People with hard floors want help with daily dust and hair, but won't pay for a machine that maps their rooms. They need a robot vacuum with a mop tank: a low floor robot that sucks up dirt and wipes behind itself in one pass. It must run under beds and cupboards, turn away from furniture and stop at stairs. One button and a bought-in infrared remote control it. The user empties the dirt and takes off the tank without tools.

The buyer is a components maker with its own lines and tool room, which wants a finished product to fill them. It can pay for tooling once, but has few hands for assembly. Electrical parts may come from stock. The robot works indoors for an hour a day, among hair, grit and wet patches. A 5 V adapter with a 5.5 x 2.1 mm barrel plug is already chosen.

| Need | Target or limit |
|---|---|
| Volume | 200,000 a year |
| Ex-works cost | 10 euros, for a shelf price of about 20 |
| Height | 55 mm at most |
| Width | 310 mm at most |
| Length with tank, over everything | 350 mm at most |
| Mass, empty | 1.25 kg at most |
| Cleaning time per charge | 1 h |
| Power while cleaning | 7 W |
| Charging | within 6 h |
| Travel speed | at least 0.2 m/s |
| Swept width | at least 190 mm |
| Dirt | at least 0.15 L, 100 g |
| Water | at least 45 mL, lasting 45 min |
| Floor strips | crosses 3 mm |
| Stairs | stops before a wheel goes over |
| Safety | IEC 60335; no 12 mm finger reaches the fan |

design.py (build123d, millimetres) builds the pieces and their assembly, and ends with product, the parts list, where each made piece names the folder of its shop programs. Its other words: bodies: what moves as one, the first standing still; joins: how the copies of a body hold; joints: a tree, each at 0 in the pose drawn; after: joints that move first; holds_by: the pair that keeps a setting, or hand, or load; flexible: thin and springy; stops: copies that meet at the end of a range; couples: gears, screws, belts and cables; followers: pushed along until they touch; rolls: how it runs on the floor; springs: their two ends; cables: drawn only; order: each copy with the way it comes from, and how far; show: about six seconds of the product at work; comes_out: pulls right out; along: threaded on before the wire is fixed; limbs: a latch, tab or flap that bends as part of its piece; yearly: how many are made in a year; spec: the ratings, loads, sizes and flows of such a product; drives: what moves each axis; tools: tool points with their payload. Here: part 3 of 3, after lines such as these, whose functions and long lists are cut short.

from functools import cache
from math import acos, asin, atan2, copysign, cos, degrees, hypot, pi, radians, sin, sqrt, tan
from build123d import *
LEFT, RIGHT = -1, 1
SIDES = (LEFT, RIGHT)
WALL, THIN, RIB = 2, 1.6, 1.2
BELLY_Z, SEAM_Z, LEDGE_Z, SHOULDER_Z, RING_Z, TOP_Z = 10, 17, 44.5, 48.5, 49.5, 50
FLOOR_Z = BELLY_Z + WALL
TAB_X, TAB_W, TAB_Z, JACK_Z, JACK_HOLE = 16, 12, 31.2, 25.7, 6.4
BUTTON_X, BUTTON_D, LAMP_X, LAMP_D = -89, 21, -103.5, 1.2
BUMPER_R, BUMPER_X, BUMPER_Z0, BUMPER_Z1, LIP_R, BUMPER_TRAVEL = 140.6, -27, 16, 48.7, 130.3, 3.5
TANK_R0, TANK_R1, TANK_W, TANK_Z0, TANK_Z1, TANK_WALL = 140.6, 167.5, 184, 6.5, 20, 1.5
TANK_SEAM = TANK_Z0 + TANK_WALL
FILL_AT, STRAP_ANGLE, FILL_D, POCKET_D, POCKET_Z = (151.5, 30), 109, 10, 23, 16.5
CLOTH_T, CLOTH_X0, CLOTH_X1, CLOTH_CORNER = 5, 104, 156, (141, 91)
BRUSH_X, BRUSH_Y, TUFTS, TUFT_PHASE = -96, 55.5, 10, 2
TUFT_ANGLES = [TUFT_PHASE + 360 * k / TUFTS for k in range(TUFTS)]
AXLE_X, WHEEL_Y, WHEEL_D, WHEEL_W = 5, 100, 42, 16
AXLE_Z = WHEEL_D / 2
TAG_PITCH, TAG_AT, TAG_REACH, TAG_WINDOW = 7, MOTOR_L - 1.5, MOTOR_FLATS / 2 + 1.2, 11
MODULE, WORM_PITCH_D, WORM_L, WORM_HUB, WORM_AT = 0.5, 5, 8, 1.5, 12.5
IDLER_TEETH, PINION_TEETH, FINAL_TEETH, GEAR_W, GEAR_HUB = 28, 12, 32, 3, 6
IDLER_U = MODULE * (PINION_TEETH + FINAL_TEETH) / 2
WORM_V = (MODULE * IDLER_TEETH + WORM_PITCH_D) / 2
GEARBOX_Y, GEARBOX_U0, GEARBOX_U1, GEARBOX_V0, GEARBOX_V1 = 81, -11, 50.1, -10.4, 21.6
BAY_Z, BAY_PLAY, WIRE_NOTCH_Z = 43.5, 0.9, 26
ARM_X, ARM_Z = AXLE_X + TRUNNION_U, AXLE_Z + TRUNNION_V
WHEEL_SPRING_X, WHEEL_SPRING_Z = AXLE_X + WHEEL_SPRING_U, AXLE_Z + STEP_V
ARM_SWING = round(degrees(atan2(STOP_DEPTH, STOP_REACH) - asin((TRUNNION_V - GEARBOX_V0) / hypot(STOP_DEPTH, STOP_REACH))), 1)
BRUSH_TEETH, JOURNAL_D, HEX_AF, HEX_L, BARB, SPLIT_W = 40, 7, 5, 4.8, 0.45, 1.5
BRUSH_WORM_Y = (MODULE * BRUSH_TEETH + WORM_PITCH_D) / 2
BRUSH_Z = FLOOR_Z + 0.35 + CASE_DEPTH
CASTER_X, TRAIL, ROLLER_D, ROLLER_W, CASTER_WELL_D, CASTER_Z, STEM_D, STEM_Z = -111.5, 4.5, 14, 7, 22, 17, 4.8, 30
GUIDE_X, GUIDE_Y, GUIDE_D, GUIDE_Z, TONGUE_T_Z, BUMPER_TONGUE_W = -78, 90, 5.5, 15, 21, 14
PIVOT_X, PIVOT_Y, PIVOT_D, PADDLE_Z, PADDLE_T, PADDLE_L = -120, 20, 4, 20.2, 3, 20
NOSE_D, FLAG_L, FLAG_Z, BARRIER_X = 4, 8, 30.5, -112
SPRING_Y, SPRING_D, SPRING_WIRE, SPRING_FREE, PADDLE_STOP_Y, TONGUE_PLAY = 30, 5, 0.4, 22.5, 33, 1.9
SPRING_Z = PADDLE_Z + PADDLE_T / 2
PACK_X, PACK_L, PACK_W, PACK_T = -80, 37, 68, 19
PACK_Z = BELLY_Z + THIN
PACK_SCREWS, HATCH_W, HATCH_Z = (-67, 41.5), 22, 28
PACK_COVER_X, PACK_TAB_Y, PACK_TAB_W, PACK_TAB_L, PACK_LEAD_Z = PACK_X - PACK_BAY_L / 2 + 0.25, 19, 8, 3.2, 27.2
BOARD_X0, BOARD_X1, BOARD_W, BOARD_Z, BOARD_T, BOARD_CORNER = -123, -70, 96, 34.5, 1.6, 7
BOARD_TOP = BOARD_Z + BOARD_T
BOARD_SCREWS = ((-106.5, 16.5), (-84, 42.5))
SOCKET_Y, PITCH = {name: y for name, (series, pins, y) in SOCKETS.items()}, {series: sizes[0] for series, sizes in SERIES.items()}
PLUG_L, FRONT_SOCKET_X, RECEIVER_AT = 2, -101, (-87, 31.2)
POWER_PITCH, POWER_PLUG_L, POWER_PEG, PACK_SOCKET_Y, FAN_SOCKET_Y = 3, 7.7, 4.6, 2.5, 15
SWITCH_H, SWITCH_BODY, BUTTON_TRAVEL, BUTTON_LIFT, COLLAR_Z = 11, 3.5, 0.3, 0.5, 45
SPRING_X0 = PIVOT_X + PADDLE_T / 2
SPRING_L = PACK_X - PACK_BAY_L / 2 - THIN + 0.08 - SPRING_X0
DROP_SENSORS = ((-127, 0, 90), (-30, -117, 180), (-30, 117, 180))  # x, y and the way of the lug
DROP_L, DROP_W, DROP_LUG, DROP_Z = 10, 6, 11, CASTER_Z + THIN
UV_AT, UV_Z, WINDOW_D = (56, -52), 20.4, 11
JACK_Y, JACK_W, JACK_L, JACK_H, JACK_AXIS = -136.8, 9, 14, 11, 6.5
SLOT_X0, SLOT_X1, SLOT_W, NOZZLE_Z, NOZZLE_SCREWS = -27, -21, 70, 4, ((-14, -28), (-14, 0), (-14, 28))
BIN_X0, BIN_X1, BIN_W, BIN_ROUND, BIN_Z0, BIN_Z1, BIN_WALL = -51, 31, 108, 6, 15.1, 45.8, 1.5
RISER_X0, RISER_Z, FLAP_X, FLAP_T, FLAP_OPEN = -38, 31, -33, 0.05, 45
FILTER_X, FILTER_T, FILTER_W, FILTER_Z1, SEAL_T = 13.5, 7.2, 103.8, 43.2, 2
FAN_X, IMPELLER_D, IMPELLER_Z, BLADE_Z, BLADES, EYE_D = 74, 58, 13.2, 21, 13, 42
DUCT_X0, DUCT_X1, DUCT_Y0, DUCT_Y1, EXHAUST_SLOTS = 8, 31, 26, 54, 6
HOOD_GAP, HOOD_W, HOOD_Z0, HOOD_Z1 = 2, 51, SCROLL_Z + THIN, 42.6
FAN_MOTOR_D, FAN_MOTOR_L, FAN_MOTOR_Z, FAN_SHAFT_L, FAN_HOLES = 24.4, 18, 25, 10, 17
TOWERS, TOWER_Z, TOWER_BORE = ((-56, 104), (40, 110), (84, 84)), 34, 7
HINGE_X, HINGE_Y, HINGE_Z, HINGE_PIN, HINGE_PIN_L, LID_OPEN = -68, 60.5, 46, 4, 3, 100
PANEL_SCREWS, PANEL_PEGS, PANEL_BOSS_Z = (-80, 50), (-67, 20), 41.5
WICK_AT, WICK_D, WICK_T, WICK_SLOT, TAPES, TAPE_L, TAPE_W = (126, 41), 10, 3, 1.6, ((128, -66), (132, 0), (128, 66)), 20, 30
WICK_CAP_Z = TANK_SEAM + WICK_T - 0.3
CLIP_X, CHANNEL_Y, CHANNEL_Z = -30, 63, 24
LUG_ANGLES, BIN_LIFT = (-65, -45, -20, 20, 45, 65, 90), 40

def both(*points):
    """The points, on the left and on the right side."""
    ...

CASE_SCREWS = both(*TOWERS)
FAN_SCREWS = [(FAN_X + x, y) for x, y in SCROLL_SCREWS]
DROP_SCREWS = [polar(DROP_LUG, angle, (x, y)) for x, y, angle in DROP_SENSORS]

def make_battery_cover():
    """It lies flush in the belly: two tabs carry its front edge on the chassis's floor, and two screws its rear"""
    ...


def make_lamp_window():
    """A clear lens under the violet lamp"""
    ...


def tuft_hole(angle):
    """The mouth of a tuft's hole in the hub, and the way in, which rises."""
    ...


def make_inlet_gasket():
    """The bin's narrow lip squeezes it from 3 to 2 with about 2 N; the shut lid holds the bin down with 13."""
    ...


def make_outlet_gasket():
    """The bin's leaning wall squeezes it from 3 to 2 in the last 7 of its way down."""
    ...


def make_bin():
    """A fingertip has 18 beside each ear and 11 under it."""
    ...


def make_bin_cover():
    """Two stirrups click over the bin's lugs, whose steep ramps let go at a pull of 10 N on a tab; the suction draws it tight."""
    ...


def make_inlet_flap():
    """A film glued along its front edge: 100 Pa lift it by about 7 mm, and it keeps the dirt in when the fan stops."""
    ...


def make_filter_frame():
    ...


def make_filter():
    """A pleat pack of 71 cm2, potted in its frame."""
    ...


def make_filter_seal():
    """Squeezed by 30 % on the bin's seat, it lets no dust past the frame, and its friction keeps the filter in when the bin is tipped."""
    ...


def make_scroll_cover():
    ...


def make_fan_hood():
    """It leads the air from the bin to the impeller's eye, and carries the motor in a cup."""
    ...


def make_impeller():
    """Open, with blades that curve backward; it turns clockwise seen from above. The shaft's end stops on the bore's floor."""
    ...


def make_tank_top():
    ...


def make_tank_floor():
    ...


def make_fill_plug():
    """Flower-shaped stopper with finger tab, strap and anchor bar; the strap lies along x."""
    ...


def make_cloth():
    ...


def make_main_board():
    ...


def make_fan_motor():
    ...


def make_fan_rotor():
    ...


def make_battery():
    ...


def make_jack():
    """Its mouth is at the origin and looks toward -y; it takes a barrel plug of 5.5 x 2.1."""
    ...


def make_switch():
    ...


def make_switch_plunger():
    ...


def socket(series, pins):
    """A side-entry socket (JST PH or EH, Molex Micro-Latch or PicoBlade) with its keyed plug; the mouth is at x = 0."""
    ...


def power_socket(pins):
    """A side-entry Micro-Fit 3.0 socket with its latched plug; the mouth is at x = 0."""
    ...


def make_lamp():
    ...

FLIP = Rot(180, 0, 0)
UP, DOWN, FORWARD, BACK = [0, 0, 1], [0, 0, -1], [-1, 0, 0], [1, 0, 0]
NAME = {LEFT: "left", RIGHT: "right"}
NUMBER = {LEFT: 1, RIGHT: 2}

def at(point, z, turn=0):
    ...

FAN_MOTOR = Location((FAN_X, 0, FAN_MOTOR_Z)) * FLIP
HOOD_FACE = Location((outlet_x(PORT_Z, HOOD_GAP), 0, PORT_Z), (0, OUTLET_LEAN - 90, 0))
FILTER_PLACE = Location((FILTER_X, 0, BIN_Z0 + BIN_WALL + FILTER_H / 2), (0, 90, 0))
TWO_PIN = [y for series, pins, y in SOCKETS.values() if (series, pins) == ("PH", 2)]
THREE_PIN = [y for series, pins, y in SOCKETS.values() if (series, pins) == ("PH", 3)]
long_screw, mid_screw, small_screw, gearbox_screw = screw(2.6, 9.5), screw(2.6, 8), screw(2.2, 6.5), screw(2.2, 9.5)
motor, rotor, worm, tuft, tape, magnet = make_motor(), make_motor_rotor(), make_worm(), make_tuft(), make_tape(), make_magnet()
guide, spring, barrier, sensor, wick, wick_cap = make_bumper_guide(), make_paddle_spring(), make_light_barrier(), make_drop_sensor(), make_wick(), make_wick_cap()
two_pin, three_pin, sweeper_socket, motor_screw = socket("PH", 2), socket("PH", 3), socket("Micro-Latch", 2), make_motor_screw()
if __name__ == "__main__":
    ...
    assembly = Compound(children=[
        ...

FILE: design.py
        *[at(point, FLOOR_Z) * small_screw for point in NOZZLE_SCREWS],  # Nozzle screw
        at((0, 0), FLOOR_Z) * make_inlet_gasket(),  # Inlet gasket-1
        Location() * make_bin(),  # Bin-1
        Location() * make_bin_cover(),  # Bin cover-1
        at((0, 0), RISER_Z) * make_inlet_flap(),  # Inlet flap-1
        FILTER_PLACE * make_filter_frame(),  # Filter frame-1
        FILTER_PLACE * make_filter(),  # Filter-1
        FILTER_PLACE * Pos(0, 0, FILTER_T) * make_filter_seal(),  # Filter seal-1
        HOOD_FACE * make_outlet_gasket(),  # Outlet gasket-1
        Location() * make_fan_hood(),  # Fan hood-1
        Location() * make_scroll_cover(),  # Scroll cover-1
        FAN_MOTOR * make_fan_motor(),  # Fan motor-1
        FAN_MOTOR * make_fan_rotor(),  # Fan rotor-1
        *[at(point, FAN_MOTOR_Z - THIN) * FLIP * motor_screw for point in both((FAN_X, FAN_HOLES / 2))],  # Fan motor screw
        at((FAN_X, 0), 0) * make_impeller(),  # Impeller-1
        *[at(point, HOOD_Z0) * mid_screw for point in FAN_SCREWS],  # Scroll screw
        at((0, 0), BOARD_Z) * make_main_board(),  # Main board-1
        *[at(point, BOARD_TOP) * mid_screw for point in both(*BOARD_SCREWS)],  # Board screw
        at((BUTTON_X, 0), BOARD_TOP) * make_switch(),  # Switch-1
        at((BUTTON_X, 0), BOARD_TOP) * make_switch_plunger(),  # Switch plunger-1
        *[at(point, BOARD_Z) * barrier for point in both((BARRIER_X, PIVOT_Y + PADDLE_L))],  # Light barrier
        *[at((BOARD_X1, y), BOARD_TOP) * two_pin for y in TWO_PIN],  # Two-pin socket
        *[at((BOARD_X1, y), BOARD_TOP) * three_pin for y in THREE_PIN],  # Three-pin socket
        at((FRONT_SOCKET_X, BOARD_W / 2), BOARD_TOP, 90) * three_pin,  # Three-pin socket-3
        *[at((BOARD_X1, SOCKET_Y[f"{NAME[side]} brush"]), BOARD_TOP) * sweeper_socket for side in SIDES],  # Sweeper socket
        at((BOARD_X1, SOCKET_Y["jack"]), BOARD_TOP) * socket("EH", 2),  # Charge socket-1
        at((BOARD_X1, SOCKET_Y["lamp"]), BOARD_TOP) * socket("PicoBlade", 2),  # Lamp socket-1
        at((BOARD_X1, PACK_SOCKET_Y), BOARD_TOP) * power_socket(3),  # Battery socket-1
        at((BOARD_X1, FAN_SOCKET_Y), BOARD_TOP) * power_socket(2),  # Fan socket-1
        at((PACK_X, 0), PACK_Z) * make_battery(),  # Battery-1
        Location() * make_battery_cover(),  # Battery cover-1
        *[at(point, BELLY_Z) * FLIP * mid_screw for point in both(PACK_SCREWS)],  # Battery cover screw
        at((TAB_X, JACK_Y), JACK_Z) * make_jack(),  # Jack-1
        *[at((x, y), DROP_Z, angle) * sensor for x, y, angle in DROP_SENSORS],  # Drop sensor
        *[at(point, DROP_Z + 1) * small_screw for point in DROP_SCREWS],  # Sensor screw
        at(UV_AT, UV_Z + 1) * FLIP * make_lamp(),  # Lamp-1
        at(UV_AT, BELLY_Z) * make_lamp_window(),  # Lamp window-1
        *[at(point, TOWER_Z - WALL) * FLIP * long_screw for point in CASE_SCREWS],  # Case screw
        *[at(point, PANEL_BOSS_Z - THIN) * FLIP * mid_screw for point in both(PANEL_SCREWS)],  # Panel screw
        *[at(point, GUIDE_Z - THIN) * FLIP * long_screw for point in both((GUIDE_X, GUIDE_Y))],  # Guide screw
        Location() * make_tank_top(),  # Tank top-1
        Location() * make_tank_floor(),  # Tank floor-1
        *[at(point, TANK_SEAM) * wick for point in both(WICK_AT)],  # Wick
        *[at(point, WICK_CAP_Z) * wick_cap for point in both(WICK_AT)],  # Wick cap
        at(FILL_AT, 0, STRAP_ANGLE) * make_fill_plug(),  # Fill plug-1
        *[at(point, (TANK_Z0 + CLOTH_T) / 2) * tape for point in TAPES],  # Hook tape
        *[at(point, CLOTH_T) * tape for point in TAPES],  # Loop tape
        Location() * make_cloth(),  # Cloth-1
    ])


def copies(name, first, last=None):
    return [f"{name}-{k}" for k in (range(first, last + 1) if last else range(1, first + 1))]


def made(name, material, finish, **more):
    return {name: {"folder": name.lower().replace(" ", "_").replace("-", "_"), "material": material, "finish": finish, **more}}


def put(names, way=None, travel=40, **more):
    return {"put": [names] if isinstance(names, str) else names, **({"from": way, "travel": travel} if way else {}), **more}


def group(name, *steps):
    return {"group": name, "steps": list(steps)}


def hinge(name, point, axis, on="frame", **more):
    return {"name": name, "type": "hinge", "on": on, "moves": name, "at": list(point), "axis": axis, **more}


def motor_steps(k):
    """A motor with its worm pressed on."""
    return group(f"motor {k}", put([f"Motor-{k}", f"Motor rotor-{k}"]), put(f"Worm-{k}", FORWARD, 12))


def wheel_steps(side):
    n, name, cap_side, out = NUMBER[side], NAME[side], [0, -1, 0], [0, side, 0]
    return [motor_steps(n),
            group(f"{name} axle", put(f"Axle-{n}"), put(f"Final gear-{n}", [0, -side, 0], 20)),
            group(f"{name} road wheel", put(f"Wheel hub-{n}"), put(f"Tyre-{n}", out, 20)),
            group(f"{name} wheel unit", put(f"Gearbox base-{n}"), put(f"Gear pin-{n}", cap_side, 25), put(f"Compound gear-{n}", cap_side, 25),
                  put(f"@{name} axle", cap_side), put(f"@motor {n}", cap_side, 25), put(f"Gearbox cap-{n}", cap_side),
                  put(copies("Gearbox screw", 3 * n - 2, 3 * n), cap_side, 20), put(f"@{name} road wheel", out, 25), put(f"Wheel spring-{n}", UP, 20)),
            put(f"@{name} wheel unit", DOWN, 45), put(f"Wheel cover-{n}", DOWN, 10)]


def brush_steps(side):
    n, name = NUMBER[side], NAME[side]
    lower, upper = ("Brush case", "Brush cap")[::side]
    return [motor_steps(n + 2),
            group(f"{name} brush unit", put(f"{lower}-{n}"), put(f"Brush gear-{n}", UP, 25), put(f"@motor {n + 2}", UP, 20), put(f"{upper}-{n}", UP, 20)),
            put(f"@{name} brush unit", UP, 50)]


def tuft_steps(side):
    n, name = NUMBER[side], NAME[side]
    tufts = [put(f"Tuft-{TUFTS * (n - 1) + k + 1}", list(-tuft_hole(angle)[1]), 8) for k, angle in enumerate(TUFT_ANGLES)]
    return [group(f"{name} side brush", put(f"Brush hub-{n}"), *tufts), put(f"@{name} side brush", DOWN, 15)]


def lead(colours, terminals, *points, d=0.9, across=(0, 1, 0), pitch=PITCH["PH"], end="frame"):
    """Wires side by side through points given as (x, y, z, direction). They fan out to the plug's pins, and at the far end, on the body end, by the vector terminals."""
    side, way, wires = Vector(across), Vector(points[0][3]), [[] for colour in colours]
    for point in points:
        before, way = way, Vector(point[3]).normalized()
        side -= (before + way) * (side.dot(way) / (1 + before.dot(way)))
        step = Vector(terminals) * copysign(1, side.dot(Vector(terminals))) if point is points[-1] else side * (pitch if point is points[0] else d)
        for k, wire in enumerate(wires):
            wire.append([end if point is points[-1] else "frame", [round(v, 2) for v in Vector(point[:3]) + step * (k - (len(wires) - 1) / 2)], point[3]])
    return [{"d": d, "finish": f"{colour} plastic", "through": wire} for colour, wire in zip(colours, wires)]


def from_socket(name, lane, z):
    """From a plug along a lane behind the board, which ends at height z."""
    y, plug = (FAN_SOCKET_Y, POWER_PLUG_L) if name == "fan" else (SOCKET_Y[name], PLUG_L)
    side, plug_z = (RIGHT if y > 0 else LEFT), BOARD_TOP + 2.4
    x = BOARD_X1 + 7.2 + 1.8 * lane
    return [(BOARD_X1 + plug, y, plug_z, BACK), (x, y + side * (5.2 + lane), plug_z, [0, side, 0]), *([(x, side * 44, z, [0, side, 0])] if lane > 1 else [])]


def corner(side, z):
    """Round the bin well's front corner, under the swing of the lid's hinge."""
    return BIN_X0 - 2.8, side * (BIN_W / 2 - 1), z, [0.55, side, -0.25]


def channel(side, z):
    """Along the bin well, through the wire fork."""
    return [corner(side, z + 2), (-44, side * 61.5, z + 0.5, [1, 0.25 * side, -0.1]), (CLIP_X, side * CHANNEL_Y, z, BACK), (BIN_X1, side * CHANNEL_Y, z, BACK)]


def side_leads(side):
    """The wheel's lead ends in a loop behind the arm, whose tags move by 2."""
    name, wheel_x, wheel_y, wheel_z = NAME[side], AXLE_X + IDLER_U + WORM_AT + TAG_AT, side * (GEARBOX_Y - TAG_REACH + 0.5), AXLE_Z + WORM_V
    brush_x, brush_y, brush_z = BRUSH_X + WORM_AT + TAG_AT, side * (BRUSH_Y + BRUSH_WORM_Y), BRUSH_Z + TAG_REACH - 0.5
    sensor_x, sensor_y = DROP_SENSORS[NUMBER[side]][:2]
    return [*lead(POWER, (0, TAG_PITCH, 0), *from_socket(f"{name} brush", 0, 0), (-57.5, side * 51, 32, [0.8, 0.6 * side, -0.8]), (-46.5, side * 62.5, brush_z, [0.1, side, 0]),
                  (-52, brush_y, brush_z, FORWARD), (brush_x, brush_y, brush_z, FORWARD)),
            *lead(SENSOR, (0, 1.5, 0), *from_socket(f"{name} drop sensor", 1, 0), corner(side, 32.5), (-48.5, side * 63, 33, [0.3, side, 0.1]),
                  (-47, side * 82, 33, [0.2, side, 0]), (-33, side * 103, 33, [0.3, side, -0.5]), (sensor_x + 2, sensor_y, DROP_Z + 1, DOWN)),
            *lead(("blue", "white"), (0, 0, TAG_PITCH), *from_socket(f"{name} wheel", 2 + (side == LEFT), 33.5), *channel(side, CHANNEL_Z + 2),
                  (wheel_x + 12, side * CHANNEL_Y, wheel_z, BACK), (wheel_x + 20, side * 68.5, wheel_z, [0, side, 0]),
                  (wheel_x + 13, wheel_y + side, wheel_z, FORWARD), (wheel_x, wheel_y, wheel_z, FORWARD), end=f"{name} arm")]


SMALL_SOCKETS = [*copies("Two-pin socket", len(TWO_PIN)), *copies("Three-pin socket", len(THREE_PIN) + 1), *copies("Sweeper socket", 2), "Charge socket-1", "Lamp socket-1"]
POWER, SENSOR = ("red", "black"), ("red", "yellow", "black")
MOTOR_NAME = "DC motor, size 130, 3.7 V 0.45 A, 1 mN m at 8500 rpm, knurled shaft 2 x 15"
FAN_MOTOR_NAME = "DC motor 24.4 x 18, 3.7 V 4 W, 12000 rpm, knurled shaft"
SWITCH_NAME, TAPE_NAME = "tactile push switch 6 x 6 x 11, 1.6 N", "hook-and-loop tape 20 mm, hook side self-adhesive"
WHITE, BLACK, SATIN, BLUE, IVORY = "#e4e3e8 plastic", "#1d1d20 plastic", "#36363b plastic", "translucent #0a3cb4 plastic", "#f1eee2 plastic"
SCREWS = {"Gearbox screw": "2.2x9.5", "Nozzle screw": "2.2x6.5", "Sensor screw": "2.2x6.5", "Caster screw": "2.2x6.5",
          **dict.fromkeys(("Case screw", "Guide screw", "Brush unit screw"), "2.6x9.5"),
          **dict.fromkeys(("Wheel cover screw", "Scroll screw", "Board screw", "Battery cover screw", "Panel screw"), "2.6x8")}

product = {
    "name": "Robot vacuum with mop tank",
    "yearly": 200000,
    "pieces": {
        # Bin, tank and front panel are of clear ABS (MABS); the panel's black dye passes the remote's infrared
        **made("Chassis", "ABS", BLACK), **made("Top shell", "ABS", WHITE), **made("Front panel", "ABS", SATIN), **made("Lid", "ABS", SATIN),
        **made("Button", "ABS", WHITE), **made("Bumper", "ABS", "#2c2c30 plastic"), **made("Bumper guide", "acetal (POM)", IVORY),
        **made("Left paddle", "acetal (POM)", BLACK), **made("Right paddle", "acetal (POM)", BLACK), **made("Paddle spring", "spring steel", "steel"),
        **made("Worm", "acetal (POM)", IVORY), **made("Gearbox base", "acetal (POM)", "grey plastic"), **made("Gearbox cap", "acetal (POM)", "grey plastic"),
        **made("Compound gear", "PA6", IVORY), **made("Final gear", "acetal (POM)", IVORY), **made("Axle", "cold-heading steel C10C", "nickel"),
        **made("Wheel hub", "acetal (POM)", "grey plastic"), **made("Tyre", "TPE", "black rubber"), **made("Wheel cover", "ABS", BLACK),
        **made("Wheel spring", "spring steel", "steel"),
        **made("Brush case", "acetal (POM)", "grey plastic"), **made("Brush cap", "acetal (POM)", "grey plastic"),
        **made("Brush gear", "PA6", IVORY), **made("Brush hub", "PP", BLACK),
        **made("Caster fork", "acetal (POM)", BLACK), **made("Caster roller", "PA6", IVORY),
        **made("Nozzle", "ABS", "grey plastic"), **made("Scraper", "TPE", "grey rubber"), **made("Inlet gasket", "foam", "black rubber"),
        **made("Outlet gasket", "foam", "black rubber"), **made("Bin", "ABS", "clear"), **made("Bin cover", "ABS", "clear"),
        **made("Inlet flap", "PET", "clear", flexible=True), **made("Filter frame", "ABS", "grey plastic"), **made("Filter seal", "foam", "black rubber"),
        **made("Fan hood", "ABS", BLACK), **made("Scroll cover", "ABS", BLACK), **made("Impeller", "PA6", IVORY),
        **made("Main board", "FR4", "green plastic"), **made("Battery cover", "ABS", BLACK), **made("Lamp window", "acrylic", "clear"),
        **made("Tank top", "ABS", BLUE), **made("Tank floor", "ABS", BLUE), **made("Wick", "felt", "white felt"), **made("Wick cap", "ABS", BLUE),
        **made("Fill plug", "silicone", "#4fbbe4 rubber"), **made("Cloth", "fabric", "#c3d2ea fabric"),
        "Motor": {"bought": MOTOR_NAME, "material": "steel", "finish": "zinc steel", "grams": 12},
        "Motor rotor": {"bought": MOTOR_NAME, "material": "steel", "finish": "steel", "grams": 6},
        "Fan motor": {"bought": FAN_MOTOR_NAME, "material": "steel", "finish": "zinc steel", "grams": 20,
                      "threads": [{"male": False, "d": 2, "pitch": 0.4, "from": [0, side * FAN_HOLES / 2, 0], "to": [0, side * FAN_HOLES / 2, -3.5]} for side in SIDES]},
        "Fan rotor": {"bought": FAN_MOTOR_NAME, "material": "steel", "finish": "steel", "grams": 10},
        "Battery": {"bought": "lithium-ion battery pack, two 18650 cells in parallel, 3.7 V 2400 mAh, with 10 A protection board and thermistor",
                    "finish": "#2f6fd0 plastic", "grams": 96},
        "Filter": {"bought": "pleated filter pack of polyester fleece, 100 x 23 x 6, 30 pleats", "material": "felt", "finish": "white felt", "grams": 1.5},
        "Jack": {"bought": "DC barrel jack 5.5 x 2.1, 5 V 2 A, with solder lugs", "material": "PBT", "finish": BLACK, "grams": 1.5},
        "Drop sensor": {"bought": "reflective infrared drop sensor module, 3 V, three leads", "finish": BLACK, "grams": 1.5},
        "Light barrier": {"bought": "slotted light barrier ITR9608", "finish": BLACK, "grams": 0.7},
        "Switch": {"bought": SWITCH_NAME, "finish": BLACK, "grams": 0.3},
        "Switch plunger": {"bought": SWITCH_NAME, "finish": BLACK, "grams": 0.1},
        "Two-pin socket": {"bought": "JST PH connector, S2B socket with plug, 2 A", "material": "PA66", "finish": IVORY, "grams": 0.3},
        "Three-pin socket": {"bought": "JST PH connector, S3B socket with plug, 2 A", "material": "PA66", "finish": IVORY, "grams": 0.4},
        "Sweeper socket": {"bought": "Molex Micro-Latch connector, 53254 two-pin socket with plug, 2 A", "material": "PA66", "finish": IVORY, "grams": 0.3},
        "Charge socket": {"bought": "JST EH connector, S2B socket with plug, 3 A", "material": "PA66", "finish": IVORY, "grams": 0.4},
        "Lamp socket": {"bought": "Molex PicoBlade connector, 53048 two-pin socket with plug, 1 A", "material": "PA66", "finish": IVORY, "grams": 0.1},
        "Battery socket": {"bought": "Micro-Fit 3.0 connector, three-pin socket with plug, 8.5 A", "material": "PA66", "finish": BLACK, "grams": 1.6},
        "Fan socket": {"bought": "Micro-Fit 3.0 connector, two-pin socket with plug, 8.5 A", "material": "PA66", "finish": BLACK, "grams": 1.2},
        "Lamp": {"bought": "violet LED, 5 mm, 395 nm, 3.1 V 20 mA", "finish": "clear", "grams": 0.3},
        "Tuft": {"bought": "nylon brush bristles 0.2 mm, one tuft", "material": "PA6", "finish": BLACK, "grams": 0.15, "flexible": True},
        "Hook tape": {"bought": TAPE_NAME, "material": "fabric", "finish": "black fabric", "grams": 0.3},
        "Loop tape": {"bought": TAPE_NAME, "material": "fabric", "finish": "white fabric", "grams": 0.2},
        "Caster pin": {"bought": "steel pin 2 x 12, knurled at one end", "material": "steel", "finish": "nickel", "grams": 0.3},
        "Magnet": {"bought": "MAGNET 8x1.5"}, "Gear pin": {"bought": "ISO2338 2x16"}, "Caster washer": {"bought": "ISO7089 M2.5"},
        "Fan motor screw": {"bought": "ISO7045 M2x4"},  # bought with a locking patch on its thread
        **{name: {"bought": f"TAPPING {size}"} for name, size in SCREWS.items()},
    },
    "bodies": {
        "frame": ["Chassis-1"],
        **{f"{NAME[side]} {name}": parts for side, n in NUMBER.items() for name, parts in (
            ("arm", [*[f"{part}-{n}" for part in ("Gearbox base", "Gearbox cap", "Gear pin", "Motor")], *copies("Gearbox screw", 3 * n - 2, 3 * n)]),
            ("wheel", [f"Tyre-{n}", f"Wheel hub-{n}", f"Axle-{n}", f"Final gear-{n}"]),
            ("idler", [f"Compound gear-{n}"]),
            ("wheel rotor", [f"Motor rotor-{n}", f"Worm-{n}"]),
            ("brush", [f"Brush gear-{n}", f"Brush hub-{n}", *copies("Tuft", TUFTS * (n - 1) + 1, TUFTS * n)]),
            ("brush rotor", [f"Motor rotor-{n + 2}", f"Worm-{n + 2}"]),
            ("paddle", [f"{NAME[side].title()} paddle-1"]))},
        "fan": ["Fan rotor-1", "Impeller-1"],
        "caster": ["Caster fork-1", "Caster pin-1", "Caster washer-1", "Caster screw-1"],
        "roller": ["Caster roller-1"],
        "bumper": ["Bumper-1", *copies("Bumper guide", 2), *copies("Guide screw", 2)],
        "lid": ["Lid-1", "Magnet-1"],
        "button": ["Button-1"],
        "plunger": ["Switch plunger-1"],
        "bin": ["Bin-1", "Bin cover-1", "Inlet flap-1", "Filter frame-1", "Filter-1", "Filter seal-1"],
    },
    "joins": [
        *[[f"Worm-{k}", f"Motor rotor-{k}", "press"] for k in range(1, 5)],
        *[[f"{a}-{n}", f"{b}-{n}", how] for n in (1, 2) for a, b, how in (
            ("Final gear", "Axle", "press"), ("Wheel hub", "Axle", "press"), ("Tyre", "Wheel hub", "press"), ("Gear pin", "Gearbox base", "press"),
            ("Brush hub", "Brush gear", "snap"))],
        *[[f"Tuft-{k + 1}", f"Brush hub-{k // TUFTS + 1}", "press"] for k in range(2 * TUFTS)],  # each is driven in with a wire anchor
        ["Impeller-1", "Fan rotor-1", "press"], ["Caster pin-1", "Caster fork-1", "press"],
        ["Magnet-1", "Lid-1", "glue"], ["Magnet-2", "Top shell-1", "glue"], ["Lamp-1", "Chassis-1", "glue"], ["Lamp window-1", "Chassis-1", "glue"],
        ["Inlet gasket-1", "Chassis-1", "glue"], ["Outlet gasket-1", "Fan hood-1", "glue"], ["Inlet flap-1", "Bin-1", "glue"],
        ["Filter-1", "Filter frame-1", "glue"], ["Filter seal-1", "Filter frame-1", "glue"], ["Bin cover-1", "Bin-1", "snap"],
        *[[name, "Main board-1", "solder"] for name in ("Switch-1", "Battery socket-1", "Fan socket-1", *copies("Light barrier", 2), *SMALL_SOCKETS)],
        ["Tank top-1", "Chassis-1", "snap"], ["Fill plug-1", "Tank top-1", "press"],
        # Ultrasonic welds, drawn as the horn meets them: each closes by 0.3 as its ridge melts
        ["Fan hood-1", "Scroll cover-1", "weld"], ["Tank top-1", "Tank floor-1", "weld"], *[[name, "Tank floor-1", "weld"] for name in copies("Wick cap", 2)],
        *[[name, "Tank floor-1", "glue"] for name in copies("Hook tape", 3)], *[[name, "Cloth-1", "sew"] for name in copies("Loop tape", 3)],
    ],
    "joints": [
        *[joint for side in SIDES for joint in (
            hinge(f"{NAME[side]} arm", (ARM_X, side * GEARBOX_Y, ARM_Z), [0, -1, 0], range=[0, ARM_SWING], lifted=True),
            hinge(f"{NAME[side]} wheel", (AXLE_X, side * WHEEL_Y, AXLE_Z), [0, -1, 0], f"{NAME[side]} arm"),
            hinge(f"{NAME[side]} idler", (AXLE_X + IDLER_U, side * GEARBOX_Y, AXLE_Z), [0, -1, 0], f"{NAME[side]} arm"),
            hinge(f"{NAME[side]} wheel rotor", (AXLE_X + IDLER_U, side * GEARBOX_Y, AXLE_Z + WORM_V), FORWARD, f"{NAME[side]} arm"),
            hinge(f"{NAME[side]} brush", (BRUSH_X, side * BRUSH_Y, BRUSH_Z), [0, 0, side]),
            hinge(f"{NAME[side]} brush rotor", (BRUSH_X, side * (BRUSH_Y + BRUSH_WORM_Y), BRUSH_Z), FORWARD),
            hinge(f"{NAME[side]} paddle", (PIVOT_X, side * PIVOT_Y, PADDLE_Z), [0, 0, -side], range=[0, 11]))],
        hinge("fan", (FAN_X, 0, FAN_MOTOR_Z), DOWN),
        hinge("caster", (CASTER_X, 0, CASTER_Z), UP),
        hinge("roller", (CASTER_X + TRAIL, 0, ROLLER_D / 2), [0, -1, 0], on="caster"),
        hinge("lid", (HINGE_X, 0, HINGE_Z), [0, -1, 0], range=[0, LID_OPEN], holds_by="hand"),  # magnets hold it shut with 3.5 N; open, it leans past centre
        {"name": "bumper", "type": "slide", "on": "frame", "moves": "bumper", "at": [GUIDE_X, 0, GUIDE_Z], "axis": BACK, "range": [0, BUMPER_TRAVEL]},
        {"name": "button", "type": "slide", "on": "frame", "moves": "button", "at": [BUTTON_X, 0, RING_Z], "axis": DOWN, "range": [-BUTTON_LIFT, BUTTON_TRAVEL],
         "holds_by": "hand"},
        {"name": "plunger", "type": "slide", "on": "frame", "moves": "plunger", "at": [BUTTON_X, 0, BOARD_TOP], "axis": DOWN, "range": [0, BUTTON_TRAVEL],
         "holds_by": ["Switch plunger-1", "Switch-1"]},
        {"name": "bin", "type": "slide", "on": "frame", "moves": "bin", "at": [(BIN_X0 + BIN_X1) / 2, 0, BIN_Z0], "axis": UP, "range": [0, BIN_LIFT],
         "comes_out": True, "holds_by": "hand", "after": {"lid": LID_OPEN}},
    ],
    "stops": [
        *[{"joint": f"{NAME[side]} arm", "at": angle, "between": [f"Gearbox base-{n}", stop]}
          for side, n in NUMBER.items() for angle, stop in ((0, "Chassis-1"), (ARM_SWING, f"Wheel cover-{n}"))],
        {"joint": "lid", "at": 0, "between": ["Lid-1", "Top shell-1"]}, {"joint": "lid", "at": LID_OPEN, "between": ["Lid-1", "Top shell-1"]},
        {"joint": "bumper", "at": 0, "between": ["Bumper guide-1", "Chassis-1"]}, {"joint": "bumper", "at": BUMPER_TRAVEL, "between": ["Bumper guide-1", "Chassis-1"]},
        {"joint": "button", "at": -BUTTON_LIFT, "between": ["Button-1", "Top shell-1"]},
        {"joint": "plunger", "at": BUTTON_TRAVEL, "between": ["Switch plunger-1", "Switch-1"]},
        {"joint": "bin", "at": 0, "between": ["Bin-1", "Chassis-1"]},
    ],
    "couples": [couple for side, n in NUMBER.items() for couple in (
        {"follows": f"{NAME[side]} idler", "drive": f"{NAME[side]} wheel", "ratio": -FINAL_TEETH / PINION_TEETH, "between": [f"Compound gear-{n}", f"Final gear-{n}"]},
        {"follows": f"{NAME[side]} wheel rotor", "drive": f"{NAME[side]} idler", "ratio": -IDLER_TEETH, "between": [f"Worm-{n}", f"Compound gear-{n}"]},
        {"follows": f"{NAME[side]} brush rotor", "drive": f"{NAME[side]} brush", "ratio": -BRUSH_TEETH, "between": [f"Worm-{n + 2}", f"Brush gear-{n}"]})],
    "followers": [*[{"joint": f"{NAME[side]} paddle", "between": [f"{NAME[side].title()} paddle-1", "Bumper-1"], "toward": -1} for side in SIDES],
                  {"joint": "plunger", "between": ["Switch plunger-1", "Button-1"], "toward": -1}],
    "limbs": [{"name": "flap", "of": "Inlet flap-1", "box": [[FLAP_X, -SLOT_W, -1], [SLOT_X1 + 2, SLOT_W, 1]], "at": [FLAP_X, 0, RISER_Z], "axis": [0, -1, 0],
               "range": [0, FLAP_OPEN]}],
    "springs": [spring for side, n in NUMBER.items() for spring in (
        {"copy": f"Paddle spring-{n}", "from": [f"{NAME[side]} paddle", [SPRING_X0, side * SPRING_Y, SPRING_Z]],
         "to": ["frame", [SPRING_X0 + SPRING_L, side * SPRING_Y, SPRING_Z]]},
        {"copy": f"Wheel spring-{n}", "from": [f"{NAME[side]} arm", [WHEEL_SPRING_X, side * GEARBOX_Y, WHEEL_SPRING_Z]],
         "to": ["frame", [WHEEL_SPRING_X, side * GEARBOX_Y, BAY_Z]]})],
    "rolls": {"along": FORWARD, "wheels": [["left wheel", "Tyre-1"], ["right wheel", "Tyre-2"], ["roller", "Caster roller-1"]]},
    "drives": [  # the worms pass 43 % of the motors' power, the spur stage 95 %
        *[{"joint": f"{NAME[side]} wheel", "by": [f"Motor-{n}", f"Motor rotor-{n}"], "rated": 0.028, "peak": 0.11, "speed": 650} for side, n in NUMBER.items()],
        *[{"joint": f"{NAME[side]} brush", "by": [f"Motor-{n + 2}", f"Motor rotor-{n + 2}"], "rated": 0.016, "peak": 0.06, "speed": 1050} for side, n in NUMBER.items()],
        {"joint": "fan", "by": ["Fan motor-1", "Fan rotor-1"], "rated": 0.002, "peak": 0.008, "speed": 63600},
    ],
    "tools": [{"on": "Bin-1", "at": [(BIN_X0 + BIN_X1) / 2, 0, BIN_Z0 + 10], "payload_kg": 0.1}],
    # Rails: the pack gives 3.7 V, 1.9 A running and 8.5 A with all five motors stalled, through its self-resetting 10 A protection board,
    # 18 AWG wires, the 8.5 A Micro-Fit plug and a slow 4 A fuse, which opens at about 8.4 A. A regulator gives 3 V 0.1 A to controller, receiver and sensors.
    # The jack brings 5 V 0.6 A to the charger, through a 3 A plug, a resettable fuse, a diode against a reversed plug and a switch that opens above 6.7 V.
    # Wheel motors (0.35 A running, 1.3 A stalled): an interlocked transistor bridge of 4 A each, which brakes and reverses; blue and white wires, 2 A plugs.
    # Brush motors (0.2 A running, 0.42 A at rated torque, 1.3 A stalled): a transistor, a diode and a 0.5 A resettable fuse each; red wire on pin 2, 2 A plugs.
    # Fan (pulsed to a mean of 0.69 A running, started softly, 3.3 A stalled): a transistor and a diode; red and black 22 AWG wires, an 8.5 A plug.
    # Each of the five has a shunt on an analogue input, and the controller cuts a motor that has stalled for 0.3 s.
    # Lamp (15 mA): a transistor, violet and black wires, a 1 A plug. Drop sensors: the switched 3 V rail and an analogue input each; red on pin 1, yellow, black on pin 3.
    # Push switch and both light barriers sit on the board. The button, a drop or the charging plug makes the controller brake the wheels and cut all drives.
    # It backs only straight, and for at most half the time it has just driven straight ahead.
    "cables": [
        *side_leads(LEFT), *side_leads(RIGHT),
        *lead(POWER, (3, 0, 0), *from_socket("jack", 2, 37), corner(LEFT, 33.8), (-45.5, -63, 34.5, [0.3, -1, 0.1]), (-44, -82, 35.5, [0.2, -1, 0]),
              (-26, -108, 37, [0.5, -1, -0.3]), (-14, -115, 33, BACK), (0, -115, 30, [1, 0, -0.3]), (TAB_X, JACK_Y + JACK_L + 3, JACK_Z, [0.6, -1, -0.1]),
              pitch=PITCH["EH"]),
        *lead(("purple", "black"), (2.5, 0, 0), *from_socket("lamp", 4, 31.5), *channel(LEFT, CHANNEL_Z),
              (UV_AT[0] - 9, UV_AT[1] - 4, UV_Z + 12, [1, 0.5, 0.2]), (*UV_AT, UV_Z + 5, DOWN), pitch=PITCH["PicoBlade"]),
        *lead(POWER, (4, 0, 0), *from_socket("fan", 3, 31.5), *channel(RIGHT, CHANNEL_Z), (FAN_X - 12, 48, 38, [0.8, -1, 0.6]), (FAN_X, 27, HOOD_Z1 + 1.5, [0, -1, 0]),
              (FAN_X, -8, HOOD_Z1 + 1.5, [0, -1, 0]), d=1.2, pitch=POWER_PITCH),
        # The pack's lead is 60 longer than drawn, so that its plug can be passed up before the pack goes in
        *lead(("black", "white", "red"), (0, POWER_PITCH, 0), (BOARD_X1 + POWER_PLUG_L, PACK_SOCKET_Y, BOARD_TOP + 2.8, BACK),
              (BOARD_X1 + POWER_PLUG_L + 6, PACK_SOCKET_Y, BOARD_TOP - 3, DOWN), (PACK_X + PACK_L / 2 - 2.2, PACK_SOCKET_Y, PACK_LEAD_Z, FORWARD), d=1.8, pitch=POWER_PITCH),
        *lead(SENSOR, (1.5, 0, 0), (FRONT_SOCKET_X, BOARD_W / 2 + PLUG_L, BOARD_TOP + 2.4, [0, 1, 0]), (FRONT_SOCKET_X - 7, BOARD_W / 2 + 8, BOARD_TOP + 2.4, FORWARD),
              (-119.5, 46, BOARD_TOP + 2, [-0.45, -1, 0]), (-126, 24, BOARD_Z, [-0.15, -1, -0.2]), (DROP_SENSORS[0][0], 5, 29, [0, -1, -0.6]),
              (DROP_SENSORS[0][0], -2, DROP_Z + 1, DOWN), across=(-1, 0, 0)),
    ],

    "order": [
        # Belly up
        put("Chassis-1"), put("Lamp window-1", DOWN, 10), *wheel_steps(LEFT), *wheel_steps(RIGHT), put(copies("Wheel cover screw", 4), DOWN, 15),
        # Belly down, on a nest that holds caster and nozzle; all else lies in its seat until the case is shut
        group("caster", put("Caster fork-1"), put("Caster roller-1", DOWN, 15), put("Caster pin-1", [0, 1, 0], 15)),
        put("@caster", DOWN, 25), put("Scraper-1", DOWN, 10), put("Nozzle-1", DOWN, 15),
        put("Caster washer-1", UP, 10), put("Caster screw-1", UP, 15), put(copies("Nozzle screw", 3), UP), put("Inlet gasket-1", UP),
        put("Lamp-1", UP), put(copies("Drop sensor", 3), UP), put(copies("Sensor screw", 3), UP),
        *brush_steps(LEFT), *brush_steps(RIGHT), put(copies("Brush unit screw", 6), UP),
        group("fan unit", put("Fan hood-1"), put(["Fan motor-1", "Fan rotor-1"], UP), put(copies("Fan motor screw", 2), DOWN, 10),
              put("Scroll cover-1", DOWN, 20), put("Impeller-1", DOWN, 15), put("Outlet gasket-1", FORWARD, 10)),
        put("@fan unit", UP), put(copies("Scroll screw", 4), UP),
        put(["Left paddle-1", "Right paddle-1"], UP), put(copies("Paddle spring", 2), UP),
        group("board", put("Main board-1"), put(["Switch-1", "Switch plunger-1"], UP, 10), put(copies("Light barrier", 2), DOWN, 10),
              put(["Battery socket-1", "Fan socket-1", *SMALL_SOCKETS], UP, 10)),
        put("@board", UP, 25), put(copies("Board screw", 4), UP, 20), put("Jack-1", UP), put("Button-1", UP, 10),
        group("lid", put("Lid-1"), put("Magnet-1", DOWN, 5)),
        group("top", put("Top shell-1"), put("Magnet-2", UP, 10), put("@lid", UP, 20), put("Front panel-1", UP, 15), put(copies("Panel screw", 2), DOWN, 30)),
        group("filter", put("Filter frame-1"), put("Filter-1", FORWARD, 10), put("Filter seal-1", BACK, 10)),
        group("bin", put("Bin-1"), put("Inlet flap-1", UP, 20), put("@filter", UP), put("Bin cover-1", UP, 10)),
        put("@bin", UP), put("@top", UP),
        # Belly up
        put(copies("Case screw", 6), DOWN), put("Battery-1", DOWN, 25),
        put("Battery cover-1", turn={"at": [PACK_COVER_X, 0, BELLY_Z + 0.5], "axis": [0, 1, 0], "angle": 20}, path=[[2.6, 0, -1], [0, 0, -15]]),
        put(copies("Battery cover screw", 2), DOWN, 15),
        put("Bumper-1", FORWARD, 120), put(copies("Bumper guide", 2), DOWN, 15), put(copies("Guide screw", 2), DOWN, 20),
        *tuft_steps(LEFT), *tuft_steps(RIGHT),
        group("mop", put("Cloth-1"), put(copies("Loop tape", 3), UP, 5)),
        group("tank", put("Tank floor-1"), put(copies("Wick", 2), UP, 10), put(copies("Wick cap", 2), UP, 10), put("Tank top-1", UP, 15),
              put("Fill plug-1", UP, 10), put(copies("Hook tape", 3), DOWN, 5), put("@mop", DOWN, 10)),
        put("@tank", BACK, 65),
    ],
    "show": [
        {"move": {"button": BUTTON_TRAVEL}, "seconds": 0.2},
        {"move": {"button": 0}, "seconds": 0.2},
        {"move": {"roll": 300, "left brush": 1260, "right brush": 1260, "fan": 5400}, "seconds": 1.4, "steady": True},
        {"move": {"bumper": BUMPER_TRAVEL, "left brush": 1440, "right brush": 1440, "fan": 6120}, "seconds": 0.2, "steady": True},
        {"move": {"roll": 120, "bumper": 0, "left brush": 2340, "right brush": 2340, "fan": 9720}, "seconds": 1, "steady": True},
        {"move": {"lid": LID_OPEN}, "seconds": 0.9},
        {"move": {"bin": BIN_LIFT}, "seconds": 0.7},
        {"move": {"bin": 0}, "seconds": 0.6},
        {"move": {"lid": 0}, "seconds": 0.8},
    ],
    "spec": {
        "size": [308, 280, 50],
        "grams": 1100,
        "volts": 3.7, "watts": 7, "run_hours": 1,
        "flows": [{"of": "air", "in": [(SLOT_X0 + SLOT_X1) / 2, 0, NOZZLE_Z + 2], "out": [FAN_X + 21, DUCT_Y0 + 7.7, FLOOR_Z + 1], "open": {"flap": FLAP_OPEN}},
                  {"of": "water", "in": [*FILL_AT, TANK_SEAM + 2], "out": [*WICK_AT, TANK_Z0 - 0.5]}],
    },
}
